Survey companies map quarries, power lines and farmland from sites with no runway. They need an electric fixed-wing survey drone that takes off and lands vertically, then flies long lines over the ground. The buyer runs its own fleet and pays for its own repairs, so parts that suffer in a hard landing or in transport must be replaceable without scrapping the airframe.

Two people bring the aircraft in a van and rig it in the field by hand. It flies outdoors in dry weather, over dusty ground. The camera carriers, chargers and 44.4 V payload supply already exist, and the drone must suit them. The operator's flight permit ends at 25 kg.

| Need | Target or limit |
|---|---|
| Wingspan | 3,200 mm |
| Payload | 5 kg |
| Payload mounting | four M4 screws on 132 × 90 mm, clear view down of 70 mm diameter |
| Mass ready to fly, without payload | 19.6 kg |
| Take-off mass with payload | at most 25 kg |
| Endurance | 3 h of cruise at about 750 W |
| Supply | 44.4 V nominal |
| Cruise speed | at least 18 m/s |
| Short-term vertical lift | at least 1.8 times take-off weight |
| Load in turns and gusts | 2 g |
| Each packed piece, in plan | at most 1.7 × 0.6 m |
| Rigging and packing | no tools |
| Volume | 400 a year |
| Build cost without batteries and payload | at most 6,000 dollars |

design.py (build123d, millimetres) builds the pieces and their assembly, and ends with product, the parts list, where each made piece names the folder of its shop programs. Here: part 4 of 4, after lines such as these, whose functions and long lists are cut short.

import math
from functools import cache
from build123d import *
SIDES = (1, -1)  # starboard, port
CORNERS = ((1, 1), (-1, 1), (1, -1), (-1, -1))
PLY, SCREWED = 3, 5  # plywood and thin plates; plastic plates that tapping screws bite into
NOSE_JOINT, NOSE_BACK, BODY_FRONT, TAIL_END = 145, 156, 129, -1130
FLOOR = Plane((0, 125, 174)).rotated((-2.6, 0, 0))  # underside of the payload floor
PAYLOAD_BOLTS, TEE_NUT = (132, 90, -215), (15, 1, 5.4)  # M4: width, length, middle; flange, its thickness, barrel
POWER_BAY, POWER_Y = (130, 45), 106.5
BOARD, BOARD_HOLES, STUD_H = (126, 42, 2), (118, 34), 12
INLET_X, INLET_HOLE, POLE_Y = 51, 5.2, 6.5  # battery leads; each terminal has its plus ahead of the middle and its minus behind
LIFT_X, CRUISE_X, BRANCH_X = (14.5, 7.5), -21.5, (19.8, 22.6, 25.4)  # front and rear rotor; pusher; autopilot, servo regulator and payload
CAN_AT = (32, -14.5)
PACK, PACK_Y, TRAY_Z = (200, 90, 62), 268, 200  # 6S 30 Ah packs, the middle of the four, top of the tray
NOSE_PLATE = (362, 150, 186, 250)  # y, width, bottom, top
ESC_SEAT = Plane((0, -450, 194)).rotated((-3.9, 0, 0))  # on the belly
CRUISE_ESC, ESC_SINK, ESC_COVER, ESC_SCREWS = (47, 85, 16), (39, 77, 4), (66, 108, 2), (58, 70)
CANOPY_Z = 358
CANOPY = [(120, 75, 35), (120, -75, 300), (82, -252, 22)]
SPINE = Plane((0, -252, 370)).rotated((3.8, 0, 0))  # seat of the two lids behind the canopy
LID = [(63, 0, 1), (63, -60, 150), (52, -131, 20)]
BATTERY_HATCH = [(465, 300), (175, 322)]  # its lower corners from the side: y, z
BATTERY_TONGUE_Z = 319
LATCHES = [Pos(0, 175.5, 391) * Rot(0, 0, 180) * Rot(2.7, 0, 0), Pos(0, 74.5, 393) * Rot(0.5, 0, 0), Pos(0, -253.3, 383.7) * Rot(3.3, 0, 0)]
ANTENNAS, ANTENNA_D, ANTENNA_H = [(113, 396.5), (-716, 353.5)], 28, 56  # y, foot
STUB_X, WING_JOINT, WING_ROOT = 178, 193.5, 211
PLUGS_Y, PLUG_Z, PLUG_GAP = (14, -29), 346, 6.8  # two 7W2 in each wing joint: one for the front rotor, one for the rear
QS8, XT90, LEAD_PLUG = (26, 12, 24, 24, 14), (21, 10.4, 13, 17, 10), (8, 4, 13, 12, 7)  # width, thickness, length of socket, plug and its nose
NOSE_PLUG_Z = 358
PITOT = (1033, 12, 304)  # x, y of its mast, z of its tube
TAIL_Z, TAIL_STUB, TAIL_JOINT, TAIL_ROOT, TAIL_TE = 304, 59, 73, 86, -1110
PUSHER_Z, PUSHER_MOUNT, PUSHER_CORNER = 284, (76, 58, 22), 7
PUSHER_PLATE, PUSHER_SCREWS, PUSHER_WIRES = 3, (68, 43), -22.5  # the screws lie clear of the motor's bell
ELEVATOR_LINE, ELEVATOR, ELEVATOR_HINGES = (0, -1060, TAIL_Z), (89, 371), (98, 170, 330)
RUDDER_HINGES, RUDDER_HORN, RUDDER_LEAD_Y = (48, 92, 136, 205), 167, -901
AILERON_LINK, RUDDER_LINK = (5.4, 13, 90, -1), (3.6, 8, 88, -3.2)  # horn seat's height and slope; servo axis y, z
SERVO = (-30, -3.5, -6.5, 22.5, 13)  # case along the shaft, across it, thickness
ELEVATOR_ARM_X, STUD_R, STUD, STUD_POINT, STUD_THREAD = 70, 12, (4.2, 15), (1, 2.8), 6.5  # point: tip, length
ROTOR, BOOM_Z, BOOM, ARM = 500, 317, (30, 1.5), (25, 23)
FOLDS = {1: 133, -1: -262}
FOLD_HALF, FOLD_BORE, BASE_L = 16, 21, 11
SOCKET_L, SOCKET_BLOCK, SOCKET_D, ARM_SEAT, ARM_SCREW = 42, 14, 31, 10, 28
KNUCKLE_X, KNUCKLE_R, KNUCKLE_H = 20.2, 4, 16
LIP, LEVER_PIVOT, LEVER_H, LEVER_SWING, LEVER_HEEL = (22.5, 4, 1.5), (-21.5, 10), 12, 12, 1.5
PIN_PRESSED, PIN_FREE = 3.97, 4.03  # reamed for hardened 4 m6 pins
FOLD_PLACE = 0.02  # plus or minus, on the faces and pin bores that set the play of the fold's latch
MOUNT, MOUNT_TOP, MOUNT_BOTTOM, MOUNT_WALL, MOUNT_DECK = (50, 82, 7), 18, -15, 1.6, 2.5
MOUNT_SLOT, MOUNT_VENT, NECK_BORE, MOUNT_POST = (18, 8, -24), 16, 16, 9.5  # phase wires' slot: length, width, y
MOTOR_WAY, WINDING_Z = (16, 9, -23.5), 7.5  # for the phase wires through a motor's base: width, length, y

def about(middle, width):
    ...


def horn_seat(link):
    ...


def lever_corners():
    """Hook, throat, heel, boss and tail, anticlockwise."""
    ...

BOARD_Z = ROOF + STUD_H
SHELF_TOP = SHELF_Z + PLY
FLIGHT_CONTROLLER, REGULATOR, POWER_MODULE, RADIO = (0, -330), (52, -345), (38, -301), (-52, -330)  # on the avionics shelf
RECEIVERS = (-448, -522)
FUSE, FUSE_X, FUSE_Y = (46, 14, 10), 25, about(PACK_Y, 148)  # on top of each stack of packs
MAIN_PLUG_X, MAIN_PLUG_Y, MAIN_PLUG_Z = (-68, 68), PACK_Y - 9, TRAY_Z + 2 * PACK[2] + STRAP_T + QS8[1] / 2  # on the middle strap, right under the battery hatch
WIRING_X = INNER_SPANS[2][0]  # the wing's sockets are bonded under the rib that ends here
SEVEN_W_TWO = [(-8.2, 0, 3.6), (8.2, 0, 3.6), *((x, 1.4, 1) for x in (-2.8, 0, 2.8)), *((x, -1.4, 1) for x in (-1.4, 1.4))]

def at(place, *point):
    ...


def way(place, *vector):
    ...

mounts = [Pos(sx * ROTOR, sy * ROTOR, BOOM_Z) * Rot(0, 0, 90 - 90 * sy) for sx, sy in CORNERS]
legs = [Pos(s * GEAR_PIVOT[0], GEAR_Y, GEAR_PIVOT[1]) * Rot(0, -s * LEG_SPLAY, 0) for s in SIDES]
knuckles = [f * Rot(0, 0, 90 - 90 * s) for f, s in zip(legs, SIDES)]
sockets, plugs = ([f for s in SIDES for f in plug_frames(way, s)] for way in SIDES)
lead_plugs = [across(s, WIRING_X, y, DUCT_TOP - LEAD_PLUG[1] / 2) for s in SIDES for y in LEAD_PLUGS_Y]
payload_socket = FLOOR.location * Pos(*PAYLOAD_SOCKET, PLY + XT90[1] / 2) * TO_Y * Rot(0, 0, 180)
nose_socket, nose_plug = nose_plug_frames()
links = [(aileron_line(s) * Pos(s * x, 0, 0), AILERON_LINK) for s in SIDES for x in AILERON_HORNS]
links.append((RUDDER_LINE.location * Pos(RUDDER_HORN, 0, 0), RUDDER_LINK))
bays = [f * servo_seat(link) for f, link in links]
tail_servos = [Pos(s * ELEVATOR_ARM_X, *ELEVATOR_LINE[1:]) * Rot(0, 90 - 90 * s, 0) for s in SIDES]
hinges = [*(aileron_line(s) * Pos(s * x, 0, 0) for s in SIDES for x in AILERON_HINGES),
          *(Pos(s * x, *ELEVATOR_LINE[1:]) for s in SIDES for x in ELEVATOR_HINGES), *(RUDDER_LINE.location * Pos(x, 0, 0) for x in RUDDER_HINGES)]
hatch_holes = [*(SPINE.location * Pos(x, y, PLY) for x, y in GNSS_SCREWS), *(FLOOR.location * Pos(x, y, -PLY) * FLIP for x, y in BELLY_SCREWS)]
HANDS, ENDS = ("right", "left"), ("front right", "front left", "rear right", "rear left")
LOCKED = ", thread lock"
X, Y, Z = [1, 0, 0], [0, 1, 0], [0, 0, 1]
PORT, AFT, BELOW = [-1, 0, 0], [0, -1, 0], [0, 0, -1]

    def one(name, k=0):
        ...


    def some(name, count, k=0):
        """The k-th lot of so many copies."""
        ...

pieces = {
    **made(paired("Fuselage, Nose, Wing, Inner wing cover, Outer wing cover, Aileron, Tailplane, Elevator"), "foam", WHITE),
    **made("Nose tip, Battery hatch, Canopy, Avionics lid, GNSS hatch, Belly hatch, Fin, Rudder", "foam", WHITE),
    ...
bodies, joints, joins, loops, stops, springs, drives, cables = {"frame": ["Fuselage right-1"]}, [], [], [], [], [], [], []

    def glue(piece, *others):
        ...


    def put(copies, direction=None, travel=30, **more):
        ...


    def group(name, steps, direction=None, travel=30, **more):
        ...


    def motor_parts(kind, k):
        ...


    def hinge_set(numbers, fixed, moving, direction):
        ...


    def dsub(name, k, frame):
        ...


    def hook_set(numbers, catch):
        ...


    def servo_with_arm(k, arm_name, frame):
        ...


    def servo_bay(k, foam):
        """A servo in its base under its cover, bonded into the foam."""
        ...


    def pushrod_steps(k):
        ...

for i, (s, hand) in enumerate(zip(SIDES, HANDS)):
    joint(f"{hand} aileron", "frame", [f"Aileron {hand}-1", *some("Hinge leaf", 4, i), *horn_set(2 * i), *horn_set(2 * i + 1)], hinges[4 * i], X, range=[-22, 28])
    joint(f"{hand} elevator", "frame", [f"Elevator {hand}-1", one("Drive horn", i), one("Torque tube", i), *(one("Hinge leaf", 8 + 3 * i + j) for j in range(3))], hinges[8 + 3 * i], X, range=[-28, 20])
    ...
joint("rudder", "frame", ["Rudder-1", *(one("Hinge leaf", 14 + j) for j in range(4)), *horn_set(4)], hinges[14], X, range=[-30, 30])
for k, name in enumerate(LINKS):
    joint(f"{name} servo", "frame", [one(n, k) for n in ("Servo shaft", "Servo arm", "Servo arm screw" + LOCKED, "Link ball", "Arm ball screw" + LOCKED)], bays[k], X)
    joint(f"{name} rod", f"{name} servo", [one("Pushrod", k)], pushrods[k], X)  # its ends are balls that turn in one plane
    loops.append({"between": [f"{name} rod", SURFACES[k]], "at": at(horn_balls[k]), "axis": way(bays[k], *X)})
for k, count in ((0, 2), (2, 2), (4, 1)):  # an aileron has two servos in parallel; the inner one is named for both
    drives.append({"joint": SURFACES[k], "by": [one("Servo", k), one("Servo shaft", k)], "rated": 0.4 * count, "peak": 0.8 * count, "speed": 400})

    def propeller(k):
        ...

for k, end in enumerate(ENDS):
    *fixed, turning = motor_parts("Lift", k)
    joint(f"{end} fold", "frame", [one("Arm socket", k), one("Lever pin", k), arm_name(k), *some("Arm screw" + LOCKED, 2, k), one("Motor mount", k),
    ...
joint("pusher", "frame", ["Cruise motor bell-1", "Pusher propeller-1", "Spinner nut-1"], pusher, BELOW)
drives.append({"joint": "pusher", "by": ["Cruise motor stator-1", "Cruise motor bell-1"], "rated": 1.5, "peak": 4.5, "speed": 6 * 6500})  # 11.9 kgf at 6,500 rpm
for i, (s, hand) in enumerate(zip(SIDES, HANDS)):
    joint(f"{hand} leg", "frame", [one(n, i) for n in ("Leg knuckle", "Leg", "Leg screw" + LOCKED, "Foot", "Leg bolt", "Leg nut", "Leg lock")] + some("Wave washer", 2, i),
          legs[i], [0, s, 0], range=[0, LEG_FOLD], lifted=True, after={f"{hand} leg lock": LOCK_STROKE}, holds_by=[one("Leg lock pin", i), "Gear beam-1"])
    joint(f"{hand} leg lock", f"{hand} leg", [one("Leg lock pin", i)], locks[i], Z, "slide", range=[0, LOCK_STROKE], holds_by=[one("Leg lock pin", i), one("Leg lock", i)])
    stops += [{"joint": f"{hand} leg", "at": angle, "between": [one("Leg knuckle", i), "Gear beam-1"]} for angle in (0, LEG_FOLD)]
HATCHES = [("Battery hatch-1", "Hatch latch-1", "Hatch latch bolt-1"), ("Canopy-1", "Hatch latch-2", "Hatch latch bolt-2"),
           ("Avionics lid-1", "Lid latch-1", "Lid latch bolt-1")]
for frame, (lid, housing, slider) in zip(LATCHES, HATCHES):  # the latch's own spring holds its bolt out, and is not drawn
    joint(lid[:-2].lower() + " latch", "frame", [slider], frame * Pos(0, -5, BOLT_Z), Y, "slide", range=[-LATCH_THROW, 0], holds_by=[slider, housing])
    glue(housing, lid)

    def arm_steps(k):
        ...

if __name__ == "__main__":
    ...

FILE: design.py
    def wing_steps(i):
        s, hand = SIDES[i], HANDS[i]
        wing, rib, aileron, inboard = f"Wing {hand}-1", f"Wing rib {hand}-1", f"Aileron {hand}-1", [-s, 0, 0]
        covers, steps = [f"{part} wing cover {hand}-1" for part in ("Inner", "Outer")], [put(wing)]
        for k in (2 * i, 2 * i + 1):
            glue(one("Wing sleeve", k), wing, rib, one("Boom mount", k), one("Joiner stop", k))
            glue(one("Horn", k), aileron)
            steps += group(f"spar {k + 1}", [put(one("Wing sleeve", k)), put(one("Boom mount", k), inboard, 400), put(one("Joiner stop", k), inboard, 460)], BELOW, 40)
        film, in_wing = f"Root film {hand}-1", [*some("Boom socket", 2, i), *some("Lead socket", 3, i)]
        on_leads = [*some("Boom plug", 2, i), *some("Lead plug", 3, i)]
        glue(wing, rib, *covers, film, *in_wing)
        glue(one("Wiring frame", i), covers[0], wing)
        glue(one("Pitot tube", i), covers[1])
        joins.extend([a, b, "press"] for a, b in zip(on_leads, in_wing))  # sprung contacts, pulled out by hand
        steps += group(f"{hand} wing rib", [put(rib), *(step for k in (2 * i, 2 * i + 1) for step in dsub(one("Wing plug", k), 4 + k, plugs[k])),
                                            *hook_set((2 * i, 2 * i + 1), f"Stub rib {hand}-1")], inboard, 90)
        # The film is stuck on round the wing from its roll
        steps += [put(in_wing, BELOW), put(covers[0], BELOW), put(one("Wiring frame", i), BELOW),
                  *group(f"{hand} outer cover", [put(covers[1]), put(one("Pitot tube", i), BELOW, 45)], BELOW, 40),
                  put(film, in_place="wound"), *servo_bay(2 * i, wing), *servo_bay(2 * i + 1, wing), *hinge_set(range(4 * i, 4 * i + 4), wing, aileron, Z)]
        steps += group(f"{hand} aileron with horns", [put(aileron), put(some("Horn", 2, i), way(links[2 * i][0] * horn_seat(AILERON_LINK), *Z), 40)], way(hinges[4 * i], *AFT), 80)
        steps += [*pushrod_steps(2 * i), *pushrod_steps(2 * i + 1), *group(f"{hand} boom", [put(one("Boom", i)), *arm_steps(i), *arm_steps(i + 2)], BELOW, 110),
                  put(some("Boom bolt" + LOCKED, 8, i), BELOW, 50), put(on_leads, path=[[12 * s, 0, 0], [0, 0, -40]]),
                  put(one("Wiring cover", i), BELOW), put(some("Wiring cover screw", 4, i), BELOW, 15)]
        if s > 0:
            steps.append(put(["Main joiner-1", "Rear joiner-1"], inboard, 460))
        return group(f"{hand} wing", steps, [s, 0, 0], 800 if s > 0 else 460)

    def tailplane_steps(i):
        s, hand = SIDES[i], HANDS[i]
        plane, rib, elevator, tubes = f"Tailplane {hand}-1", f"Tailplane rib {hand}-1", f"Elevator {hand}-1", [one("Tailplane pin", i), one("Tailplane spar", i)]
        glue(plane, rib, *tubes)
        glue(one("Drive horn", i), elevator, one("Torque tube", i))
        glue(one("Torque tube", i), elevator)
        return group(f"{hand} tailplane", [
            put(plane), put(tubes, BELOW), *group(f"{hand} tailplane rib", [put(rib), *hook_set([4 + i], f"Tail stub rib {hand}-1")], [-s, 0, 0], 90),
            *hinge_set(range(8 + 3 * i, 11 + 3 * i), plane, elevator, BELOW),
            *group(f"{hand} elevator with horn", [put(elevator), put(one("Torque tube", i), BELOW), put(one("Drive horn", i), [-s, 0, 0])], AFT, 60)], [s, 0, 0], 90)

    def side_steps(i):
        """Ribs, elevator servo and leg of one side of the fuselage."""
        s, hand = SIDES[i], HANDS[i]
        out, rib, tail_rib, down = [s, 0, 0], f"Stub rib {hand}-1", f"Tail stub rib {hand}-1", way(legs[i], *BELOW)
        glue(f"Fuselage {hand}-1", rib, tail_rib, one("Tail plate", i), one("Nose sleeve", i), "Body frame-1", "Payload floor-1", "Cabin rim-1", "Fin-1", "Pusher mount-1",
             "Avionics shelf-1", "Receiver shelf-1", one("Power cleat", i), "Power plate-1", "GNSS plate-1", "Antenna plate-1", "Controller frame-1", "Latch keeper-2")
        glue(rib, *some("Cross tube", 2))
        glue(tail_rib, *some("Tail tube", 2))
        glue(one("Leg", i), one("Leg knuckle", i), one("Foot", i))
        case_steps, arm_steps = servo_with_arm(5 + i, one("Elevator arm", i), tail_servos[i])
        arm_steps[0:1] = group(f"{hand} elevator arm", [put(one("Elevator arm", i)), put(one("Drive stud", i), out), put(one("Stud screw" + LOCKED, i), [-s, 0, 0])], out)
        return [*group(f"{hand} stub rib", [put(rib), *(step for k in (2 * i, 2 * i + 1) for step in dsub(one("Wing socket", k), k, sockets[k])),
                                            put(one("Balance ring", i), out), put(one("Ring screw", i), out)], out),
                *group(f"{hand} tail stub rib", [put(tail_rib), *case_steps, put(some("Servo lug screw", 2, i), out), *arm_steps], out, 50),
                *group(f"{hand} leg with foot", [put(one("Leg knuckle", i)), put(one("Leg", i), down), put(one("Foot", i), down),
                                                 put(one("Leg screw" + LOCKED, i), way(knuckles[i], *X), 15),
                                                 put(some("Wave washer", 2, i), way(knuckles[i], *PORT), 20)], down, 50),
                put(one("Leg bolt", i), Y, 45), put(one("Leg nut", i), AFT, 12), put([one("Leg lock", i), one("Leg lock pin", i)], AFT, 20)]

    def hatch_steps(k, tongue_at, tilt):
        lid, housing, slider = HATCHES[k]
        return group(lid[:-2].lower(), [put(lid), put([housing, slider], Z)], [0, math.copysign(0.6, tilt), 0.8], 60, turn={"at": tongue_at, "axis": X, "angle": tilt})

    def screwed_hatch(name, k):
        out = way(hatch_holes[4 * k], *Z)
        return [*group(name, [put(one(name)), put(some("Hatch spacer", 4, k), out)], out), put(some("Hatch screw", 4, k), out)]

    glue("Fuselage right-1", "Fuselage left-1")
    glue("Payload floor-1", "Belly plate-1", "Payload socket-1")
    glue("Canopy-1", "Latch keeper-3")
    joins += [[copy, "Body frame-1", "press"] for copy in some("Beam insert", 4)]  # knurled, and set in hot
    glue("GNSS hatch-1", *some("Hatch spacer", 4))
    glue("Belly hatch-1", *some("Hatch spacer", 4, 1))
    joins += [[copy, "Payload floor-1", "press"] for copy in some("Payload nut", 4)]  # their prongs are not drawn
    # These sit on double-sided foam tape and peel off
    glue("Avionics shelf-1", "Flight controller-1", "Regulator-1", "Power module-1", "Telemetry radio-1")
    glue("Receiver shelf-1", *some("GNSS receiver", 2))
    glue("Controller cover-1", "Cruise controller-1")
    glue("Nose plate-1", "Control receiver-1")
    glue("Battery fuse-1", "Battery-3")
    glue("Battery fuse-2", "Battery-4")

    glue("Fin-1", "Tail skid-1", *some("Fin brace", 2))
    glue("Rudder-1", "Horn-5")
    glue("Body frame-1", *some("Nose sleeve", 2))
    glue("Nose right-1", "Nose left-1")
    for i, hand in enumerate(HANDS):
        glue(f"Nose {hand}-1", "Nose tip-1", "Nose frame-1", "Battery tray-1", "Nose plate-1", one("Nose tube", i), "Latch keeper-1")
        joins.append([one("Battery socket", i), "Battery strap-2", "rests"])
        joins.append([one("Battery plug", i), one("Battery socket", i), "press"])  # sprung contacts, pulled out by hand
    # The straps are drawn tight and close by hook and loop
    joins += [[one("Battery strap", k), other, "tie"] for k, stack in enumerate(((0, 2), (), (1, 3))) for other in ["Battery tray-1", *(one("Battery", j) for j in stack)]]

    belly = way(ESC_SEAT.location, *BELOW)
    order = [
        put("Fuselage right-1"), put("Tail plate-1", PORT, 45),
        *group("floor", [put("Payload floor-1"), put("Belly plate-1", BELOW), put(some("Payload nut", 4), way(FLOOR.location, *BELOW)),
                         put("Payload socket-1", Z)], PORT, 100),
        *group("avionics", [put("Avionics shelf-1"), put(["Flight controller-1", "Regulator-1", "Power module-1", "Telemetry radio-1"], Z)], PORT, 120),
        *group("receivers", [put("Receiver shelf-1"), put(some("GNSS receiver", 2), Z)], PORT, 110),
        *group("fin", [put("Fin-1"), put(some("Fin brace", 2), PORT), put("Tail skid-1", BELOW), *servo_bay(4, "Fin-1"), *hinge_set(range(14, 18), "Fin-1", "Rudder-1", X),
                       *group("rudder with horn", [put("Rudder-1"), put("Horn-5", way(links[4][0] * horn_seat(RUDDER_LINK), *Z), 40)], AFT, 60), *pushrod_steps(4)], PORT, 60),
        put("Pusher mount-1", PORT, 60),
        *group("left half", [put("Fuselage left-1"), put("Tail plate-2", X, 45)], PORT, 130),
        put(some("Cross tube", 2), X, 400), put(some("Tail tube", 2), X, 160), put(some("Nose sleeve", 2), Y, 290), put("Cabin rim-1", Z, 50),
        put(some("Power cleat", 2), Y, 60), put("Power plate-1", Z),
        *group("front frame", [put("Body frame-1"), put(some("Beam insert", 4), Y), *dsub("Nose socket-1", 8, nose_socket)], Y, 30),
        put("Gear beam-1", Y), put(some("Beam screw" + LOCKED, 4), Y),
        *side_steps(0), *side_steps(1),
        *group("distribution", [put("Power floor-1"), put(some("Board stud", 4), Z), put(some("Board screw", 4), BELOW),
                                put("Power board-1", Z), put(some("Board screw", 4, 1), Z)], path=[[0, 0, -50], [0, 110, 0]]),
        put(some("Power floor screw", 4), BELOW, 15),
        *group("cruise drive", [put("Pusher plate-1"), put(motor_parts("Cruise", 0), AFT), put(some("Cruise motor screw" + LOCKED, 4), Y)], AFT),
        put(some("Pusher plate screw", 4), AFT, 70),
        put("Controller frame-1", belly), *group("cruise controller", [put("Controller cover-1"), put("Cruise controller-1", way(ESC_SEAT.location, *Z))], belly),
        put(some("Controller cover screw", 4), belly), put("GNSS plate-1", way(SPINE.location, *Z)), *screwed_hatch("GNSS hatch", 0), *screwed_hatch("Belly hatch", 1),
        *group("rear antenna", [put("Antenna plate-1"), put("RTK antenna-2", Z), put("Antenna nut-2", BELOW)], Z),
        *group("front antenna", [put("Power cover-1"), put("RTK antenna-1", Z), put("Antenna nut-1", BELOW)], Z),
        put([*some("Power cover screw", 2), "Long cover screw-1"], Z),
        *group("nose", [put("Nose right-1"), put("Nose tube-1", PORT, 130), put("Battery tray-1", PORT, 100),
                        *group("nose plate", [put("Nose plate-1"), put("Control receiver-1", Y)], PORT, 90),
                        *group("left nose", [put("Nose left-1"), put("Nose tube-2", X, 130)], PORT, 100), put("Nose tip-1", Y),
                        *group("nose frame", [put("Nose frame-1"), *dsub("Nose plug-1", 9, nose_plug), *hook_set(range(6, 10), "Body frame-1")], AFT, 125)], Y, 120),
        *wing_steps(0), *wing_steps(1), *tailplane_steps(0), *tailplane_steps(1),
        put(some("Battery", 2), Z, 200), put(some("Battery", 2, 1), Z, 140), put(some("Battery strap", 3), in_place="wound"), put(some("Battery fuse", 2), Z, 90),
        put(some("Battery socket", 2), Z, 90), put(some("Battery plug", 2), path=[[0, -16, 0], [0, 0, 90]]),
        # Each bolt rides over its keeper as the hatch is pressed shut; the steps show the bolt shot
        *hatch_steps(0, [0, BATTERY_HATCH[0][0], BATTERY_TONGUE_Z], -8), *hatch_steps(1, [0, CANOPY[-1][1], CANOPY_Z], 8),
        *hatch_steps(2, at(SPINE.location, 0, LID[-1][1], 0), 8), *(put(one("Latch keeper", k), way(LATCHES[k], *Z)) for k in range(3)),
        *(step for k in range(4) for step in (put(propeller(k), Z), put(one("Propeller plate", k), Z), put(some("Propeller screw" + LOCKED, 2, k), Z))),
        put("Pusher propeller-1", AFT, 40), put("Spinner nut-1", AFT),
    ]

    # Supply rails, drivers and inputs
    # 44.4 V: two strings of two 6S packs, each with a 150 A fuse between its packs, a 150 A QS8-S plug (the switch) under the battery hatch,
    #   and 8 AWG to the power board, where a Hall sensor reads it. With 5 kg of payload a hover takes 122 A, and a transition 207 A: 104 A a string.
    #   Each lift rotor has a 12 AWG pair of its own, through its own 7W2 and XT90, boom and fold to a 100 A controller, and three phases to its motor:
    #   30 A in hover, 87 A for a second or two. 12 AWG to the 160 A cruise controller, three phases to the cruise motor (85 A peak).
    #   The motors are sensorless. The plugs between the packs of a string, and the controllers' bullet plugs, are not drawn
    # 44.4 V, 3 A: behind a fuse on the board to the payload's socket, whose small pins carry the autopilot's trigger.
    # 6 V, 10 A: from the regulator, behind a 3 A fuse on the board, to the servo rail, which feeds the seven servos (1.2 A stalled) and nothing else.
    # 5.3 V, 3 A: from the power module, behind a 1 A fuse on the board, to the autopilot, and on to radio, receivers and airspeed sensors.
    #   The front 7W2's small contacts carry throttle, signal ground, 5 V and the CAN pair of the airspeed sensor;
    #   the rear one's throttle, signal ground, 6 V and two aileron signals. No signal returns by a power pole.
    # 3.3 V: made on the power board behind a 0.5 A fuse, for its sensors, whose readings reach the autopilot by CAN.
    # Each grey lead has all its cores (supply, return, signal) in one sheath, and is drawn as one cable
    # The radio's motor cut stops all five controllers
    MAIN, POWER, PHASE, LOOM, LEAD, COAX = 6.5, 4.5, 3.5, 3, 2, 1.8
    POLES, PHASES, SIGNAL = ("red rubber", "black rubber"), (-1, 0, 1), "#505860 plastic"
    COIL_R, COIL_STEP, COIL_START = 9, 9, 42
    CEILING, LOOM_Z, LOW_LANE = 321, 311, 301  # cables run at these heights along the sides of the payload bay

    def cable(d, finish, *route):
        """Straight runs through the corners, with bends of 3.3 diameters. A body's name holds for the corners after it."""
        corners, body = [], "frame"
        for item in route:
            if isinstance(item, str):
                body = item
            else:
                corners.append((body, Vector(*item)))
        ways = [(b - a).normalized() for (_, a), (_, b) in zip(corners, corners[1:])]
        through = [(*corners[0], ways[0])]
        for (body, corner), before, after in zip(corners[1:], ways, ways[1:]):
            reach = 3.3 * d * math.tan(math.radians(before.get_angle(after)) / 2)
            through += [(body, corner - before * reach, before), (body, corner + after * reach, after)][reach < 0.01:]
        through.append((*corners[-1], ways[-1]))
        cables.append({"d": d, "finish": finish, "through": [[b, [round(v, 2) for v in p], [round(v, 4) for v in w]] for b, p, w in through]})

    def on(place, *points):
        return [at(place, *p) for p in points]

    def to_lift_controller(k, y, x, z):
        """From the boom's plug down into the boom, and through fold and arm. Two loose turns in the arm pay out the 32 that folding takes."""
        (s, end), fold_y = CORNERS[k], FOLDS[CORNERS[k][1]]
        axis, phase = s * ROTOR, math.atan2(z, x)
        turns = [(axis + COIL_R * math.cos(phase + j * math.pi / 3), fold_y + end * (COIL_START + j * COIL_STEP), BOOM_Z + COIL_R * math.sin(phase + j * math.pi / 3))
                 for j in range(13)]
        return [(s * (WIRING_X + XT90[3]), y, PLUG_Z), (axis + x, y, PLUG_Z), (axis + x, y, BOOM_Z + z),
                (axis + x, fold_y - end * 36, BOOM_Z + z), f"{ENDS[k]} fold", (axis + x, fold_y + end * 12, BOOM_Z + z), *turns,
                (axis + 0.6 * x, fold_y + end * (COIL_START + 16 * COIL_STEP), BOOM_Z + 0.6 * z), (axis + 0.6 * x, end * (ROTOR - 36), BOOM_Z + 0.6 * z)]

    SOCKET_BACK, PLUG_BACK = WING_JOINT - PLUG_GAP / 2 - 11, WING_JOINT + PLUG_GAP / 2 + 11
    AUTOPILOT_FRONT, AUTOPILOT_BACK, DECK = FLIGHT_CONTROLLER[1] + 42, FLIGHT_CONTROLLER[1] - 42, SHELF_TOP + 8
    DROP_FRONT, DROP_BACK = AUTOPILOT_FRONT + 10.5, AUTOPILOT_BACK - 8

    def from_autopilot(x, z):
        return [(x, AUTOPILOT_FRONT, DECK), (x, DROP_FRONT, DECK), (x, DROP_FRONT, z)]

    def aft_from_autopilot(x, z):
        return [(x, AUTOPILOT_BACK, DECK), (x, DROP_BACK, DECK), (x, DROP_BACK, z)]

    for i, s in enumerate(SIDES):
        for n, (k, y) in enumerate(zip((i, i + 2), PLUGS_Y)):  # the front rotor, then the rear
            for pole, finish in zip(SIDES, POLES):
                x, pad, pin, low = s * LIFT_X[n], POWER_Y + pole * POLE_Y, y + pole * SEVEN_W_TWO[1][0], CEILING - 3 * pole
                lane, pole_y = s * (85 - 12 * n + 3 * pole), y + 5.5 * pole
                cable(POWER, finish, (x, pad, BOARD_Z), (x, pad, low), (x, 74 - 5 * n, low), (lane, 48 - 2 * n, low), (lane, pin, low),
                      (s * 114, pin, PLUG_Z), (s * SOCKET_BACK, pin, PLUG_Z))
                cable(POWER, finish, (s * PLUG_BACK, pin, PLUG_Z), (s * 240, pin, PLUG_Z), (s * 340, pole_y, PLUG_Z), (s * (WIRING_X - XT90[2]), pole_y, PLUG_Z))
                cable(POWER, finish, *to_lift_controller(k, pole_y, -s * pole * 4.5, -2.6))
            port_x, lane = s * (14 + 4 * n), s * (89 + 4 * n)
            cable(LOOM, SIGNAL, *from_autopilot(port_x, LOOM_Z), (port_x, -238 - 4 * n, LOOM_Z), (lane, -188 - 2 * n, LOOM_Z), (lane, y, LOOM_Z),
                  (s * 112, y, PLUG_Z), (s * SOCKET_BACK, y, PLUG_Z))
            cable(LEAD, SIGNAL, (s * PLUG_BACK, y, PLUG_Z - 1), (s * (WIRING_X - XT90[2]), y, PLUG_Z - 1))
            cable(LEAD, SIGNAL, *to_lift_controller(k, y, 0, 4))
            for phase in PHASES:
                cable(PHASE, POLES[1], f"{ENDS[k]} fold", *on(mounts[k], (4.5 * phase, MOUNT_SLOT[2], -5), (4.5 * phase, MOUNT_SLOT[2], MOUNT_TOP + WINDING_Z)))
        # Inner aileron servo, airspeed sensor and outer servo, each with a plug behind the wiring cover
        for n, (bay, socket_at, start, lane, z) in enumerate(((bays[2 * i], (-15, SERVO[3], 0), PLUGS_Y[1] + 1.5, -13, 335), (bays[2 * i], (14, 22, 4), PLUGS_Y[0], -9, 339),
                                                              (bays[2 * i + 1], (-15, SERVO[3], 0), PLUGS_Y[1] - 1.5, -5, 348.5))):
            (x, y, _), (_, plug_y, plug_z) = at(bay, *socket_at), at(lead_plugs[3 * i + n])
            cable(LEAD, SIGNAL, (s * PLUG_BACK, start, PLUG_Z + 2), (s * 222, start, PLUG_Z + 2), (s * 236, start, 354), (s * 266, plug_y, 354),
                  (s * 285, plug_y, plug_z), (s * (WIRING_X - LEAD_PLUG[2]), plug_y, plug_z))
            last = [(x, lane, z), (x, y, z)] if n < 2 else [(s * 1100, lane, z), (s * 1180, lane, 335.5), (x, lane, 335.5), (x, y, 335.5)]
            cable(LEAD, SIGNAL, (s * (WIRING_X + LEAD_PLUG[3]), plug_y, plug_z), (s * 535, plug_y, plug_z), (s * 620, lane, z), *last)
        for port_x in SIDES:  # total and static pressure
            (x, y, _), mast = at(bays[2 * i], 8 + 1.5 * port_x, 22, 0), s * PITOT[0] + 1.3 * port_x
            cable(2.5, "clear", (mast, PITOT[1], PITOT[2] + 30), (mast, PITOT[1], 344), (mast, -8, 344), (x, -21, 337.5), (x, y, 337.5))
        # Elevator servo
        y = ELEVATOR_LINE[1] + 10
        cable(LEAD, SIGNAL, *aft_from_autopilot(s * 14, 300), (s * 14, -900, 292), (s * 14, -1015, 292), (s * 14, y, TAIL_Z - 2), (s * (ELEVATOR_ARM_X + SERVO[0]), y, TAIL_Z - 2))
    x, y, z = at(bays[4], -15, SERVO[3], 2.7)
    cable(LEAD, SIGNAL, *aft_from_autopilot(-7, 300), (-7, -870, 282), (x, RUDDER_LEAD_Y, 262), (x, RUDDER_LEAD_Y, z), (x, y, z))

    # Each stack of packs is a string: plus from the upper pack, a fused link between them, minus from the lower
    REAR, FRONT, BETWEEN, LOOP = PACK_Y - PACK[1] - 0.5, PACK_Y + PACK[1] + 0.5, TRAY_Z + PACK[2], 3.3 * MAIN + 0.5
    SOCKET_END, PLUG_END, OVER = MAIN_PLUG_Y + QS8[2], MAIN_PLUG_Y - QS8[3], MAIN_PLUG_Z
    for pole, finish in zip(SIDES, POLES):
        z, (port_x, starboard_x) = BETWEEN + (22 if pole > 0 else -6), (x + 6 * pole * s for x, s in zip(MAIN_PLUG_X, SIDES))
        lane, turn = -14 - 4 * pole, SOCKET_END + LOOP + 5 - 5 * pole
        cable(MAIN, finish, (lane, REAR, z), (lane, REAR - LOOP - 4 + 4 * pole, z), (lane, REAR - LOOP - 4 + 4 * pole, OVER), (lane, turn, OVER), (port_x, turn, OVER),
              (port_x, SOCKET_END, OVER))
        cable(MAIN, finish, (starboard_x, FRONT, z), (starboard_x, FRONT + LOOP, z), (starboard_x, FRONT + LOOP, OVER), (starboard_x, SOCKET_END, OVER))
        for x in (port_x, starboard_x):
            inlet, pad, low = math.copysign(INLET_X, x), POWER_Y + pole * POLE_Y, 314 + 4 * pole
            cable(MAIN, finish, (x, PLUG_END, OVER), (x, REAR - 2, OVER), (inlet, pad + 30, low), (inlet, pad, low), (inlet, pad, BOARD_Z))
    for y, fuse_y, out in zip((REAR, FRONT), FUSE_Y, (-1, 1)):
        for x, z in zip(about(FUSE_X, 28), (BETWEEN - 6, BETWEEN + 22)):
            top = BETWEEN + PACK[2] + FUSE[2] / 2
            cable(MAIN, "yellow rubber", (x, y, z), (x, y + LOOP * out, z), (x, y + LOOP * out, top), (x, fuse_y + out * FUSE[1] / 2, top))

    # Cruise drive, and the fused branches to the autopilot's power module, the servos' regulator and the payload
    ESC_Y, ESC_Z = CRUISE_ESC[1] / 2, ESC_COVER[2] + 11
    for pole, finish in zip(SIDES, POLES):
        pad, low = POWER_Y + pole * POLE_Y, LOW_LANE - 3 * pole
        cable(POWER, finish, (CRUISE_X, pad, BOARD_Z), (CRUISE_X, pad, low), (CRUISE_X, 74, low), (-100, 40, low), (-100, -185, low), (-58, -235, low), (-58, -280, low),
              *on(ESC_SEAT.location, (-10 - 4 * pole, ESC_Y + 30, ESC_Z), (-10 - 4 * pole, ESC_Y, ESC_Z)))
        runs = [[(x, pad, BOARD_Z), (x, pad, low), (x, 74 + 2 * n, low), (96 + 3 * n, 38 + 2 * n, low)] for n, x in enumerate(BRANCH_X)]
        for n, ((x, y), half) in enumerate(((POWER_MODULE, 13), (REGULATOR, 27.5))):
            x += 3 * pole + 5 * n
            cable(LEAD, finish, *runs[n], (96 + 3 * n, -186 - 2 * n, low), (x, -240, low), (x, DROP_FRONT, low), (x, DROP_FRONT, DECK - 2), (x, y + half, DECK - 2))
        cable(LEAD, finish, *runs[2], (102, -150, low), (98 + 2 * pole, -185, low - 20), (84 + 2 * pole, -226, 225),
              *on(payload_socket, (-5.5 * pole, 0, -XT90[2] - 22), (-5.5 * pole, 0, -XT90[2])))
        for (x, y), half in ((POWER_MODULE, 10), (REGULATOR, 16.5)):
            cable(LEAD, finish, (x - half, y + 3 * pole, DECK - 2), (22, y + 3 * pole, DECK - 2))
    cable(LEAD, SIGNAL, *from_autopilot(10, 296), (10, -240, 290), (55, -236, 240), *on(payload_socket, (0, 0, -XT90[2] - 26), (0, 0, -XT90[2])))
    for phase in PHASES:
        x, z = 4.2 * phase, PUSHER_Z + PUSHER_WIRES
        cable(PHASE, POLES[1], *on(ESC_SEAT.location, (x + 10, -ESC_Y, ESC_Z), (x + 10, -ESC_Y - 30, ESC_Z)), (x + 10, -900, z - 8), (x + 10, -1000, z), (x, -1070, z), (x, TAIL_END - WINDING_Z, z))
    cable(LEAD, SIGNAL, *aft_from_autopilot(7, 300), *on(ESC_SEAT.location, (7, ESC_Y + 14, ESC_Z), (7, ESC_Y, ESC_Z)))

    # Radio, GNSS, antennas, CAN and the control receiver in the nose
    cable(LOOM, SIGNAL, (RADIO[0] + 14, RADIO[1], DECK - 2), (-22, RADIO[1], DECK - 2))
    cable(LOOM, SIGNAL, (0, AUTOPILOT_BACK, DECK + 3), (0, RECEIVERS[0] + 25, DECK + 3))
    cable(LOOM, SIGNAL, (18, AUTOPILOT_BACK, DECK + 4), (18, -392, DECK + 4), (30, -415, DECK), (30, -470, DECK), (0, -484, DECK), (0, RECEIVERS[1] + 25, DECK))
    (front_y, front_z), (rear_y, rear_z) = ANTENNAS
    cable(COAX, POLES[1], (0, rear_y, rear_z - 9), (0, rear_y, DECK), (0, RECEIVERS[1] - 25, DECK))
    cable(COAX, POLES[1], (0, front_y, front_z - 9), (0, front_y, LOOM_Z), (0, 70, LOOM_Z), (82, 30, LOOM_Z), (82, -184, LOOM_Z), (0, -232, LOOM_Z), (0, -390, 307),
          (-45, -420, 307), (-45, RECEIVERS[0], DECK), (-25, RECEIVERS[0], DECK))
    cable(LEAD, SIGNAL, *from_autopilot(6, LOOM_Z), (6, -234, LOOM_Z), (85, -186, LOOM_Z), (85, 32, LOOM_Z), (4, 72, LOOM_Z), (3, 84, 315), (0, POWER_Y - 5.5, 315),
          (0, POWER_Y - 5.5, 368), (CAN_AT[0] + 3, POWER_Y + CAN_AT[1], 368), (CAN_AT[0] + 3, POWER_Y + CAN_AT[1], BOARD_Z + BOARD[2]))
    cable(LEAD, SIGNAL, *from_autopilot(-6, LOOM_Z), (-6, -234, LOOM_Z), (-85, -186, LOOM_Z), (-85, 32, LOOM_Z), (-4, 72, LOOM_Z), (-3, POWER_Y + 1, LOOM_Z),
          (-1, POWER_Y + 1, 330), (-1, POWER_Y + 1, NOSE_PLUG_Z), (-5, POWER_Y + 12, NOSE_PLUG_Z), at(nose_socket, -5, 0, -11))

    cable(LEAD, SIGNAL, at(nose_plug, 0, 0, -11), (0, 171, NOSE_PLUG_Z), (-88, 171, 350), (-112, 171, 320), (-112, 171, 300), (-108, 350, 298), (-80, 395, 270), (0, 395, 228),
          (0, NOSE_PLATE[0] + PLY + 9, 228))  # along the wall, so that the packs lift out

    def pin_bore(x, y, z):
        return {"at": [x, y, z], "size": "H7", "position": 2 * FOLD_PLACE}

    def latch_face(x, y):
        return {"at": [x, y, 0], "place": FOLD_PLACE}

    def fold_datums(y):
        """Joint face, underside and the side toward the lever."""
        return [[0, 0, FOLD_HALF - 2], [0, y, -FOLD_HALF], [-FOLD_HALF, y, 0]]

    # Any lever hooks over any base: lip and pin bores are held from the joint face, the hook from its pivot
    (PIVOT_X, PIVOT_Y), (THROAT, HOOK_FACE, _), EAR_Z = LEVER_PIVOT, lever_corners()[4], FOLD_HALF - 4
    tolerances = {
        "Fold base": {"datums": fold_datums(-BASE_L / 2), "features": [pin_bore(KNUCKLE_X, 0, EAR_Z), latch_face(PIVOT_X, -LIP[1])]},
        "Arm socket": {"datums": fold_datums(ARM_SEAT / 2), "features": [pin_bore(KNUCKLE_X, 0, 0), pin_bore(PIVOT_X, PIVOT_Y, EAR_Z)]},
        "Fold lever": {"datums": [[PIVOT_X, PIVOT_Y + PIN_FREE / 2, 0], [THROAT - 2, 0, -LEVER_H / 2], [THROAT, 0, 0]], "features": [latch_face(PIVOT_X, HOOK_FACE)]},
    }

    def spin(turns):
        return {f"{end} rotor": 360 * turns for end in ENDS}

    def steer(roll, pitch, yaw):
        return {"right aileron": roll[0], "left aileron": roll[1], "right elevator": pitch, "left elevator": pitch, "rudder": yaw}

    product = {
        "name": "Pioneer 3200 fixed-wing VTOL survey drone",
        "yearly": 400,
        "pieces": pieces, "bodies": bodies, "joins": joins, "joints": joints, "loops": loops, "stops": stops, "springs": springs,
        "drives": drives, "cables": cables, "order": order, "tolerances": tolerances, "balances": True,
        "tools": [{"on": "Payload floor-1", "at": at(FLOOR.location, 0, PAYLOAD_BOLTS[2], PLY), "payload_kg": 5}],
        "show": [{"move": spin(4), "seconds": 1.6, "steady": True}, {"move": {**spin(7), "pusher": 1080}, "seconds": 1.2, "steady": True},
                 {"move": {"pusher": 2160, **steer((-22, 28), -28, 30)}, "seconds": 1.1, "steady": True},
                 {"move": {"pusher": 3240, **steer((28, -22), 20, -30)}, "seconds": 1.3, "steady": True},
                 {"move": {"pusher": 3960, **steer((0, 0), 0, 0)}, "seconds": 0.8, "steady": True}],
        # The motors' watts are their running points; their peak currents give 4 kW each
        "spec": {"size": [3200, None, None], "grams": 19600, "volts": 44.4, "watts": 750, "run_hours": 3, "use": "outdoor"},
    }
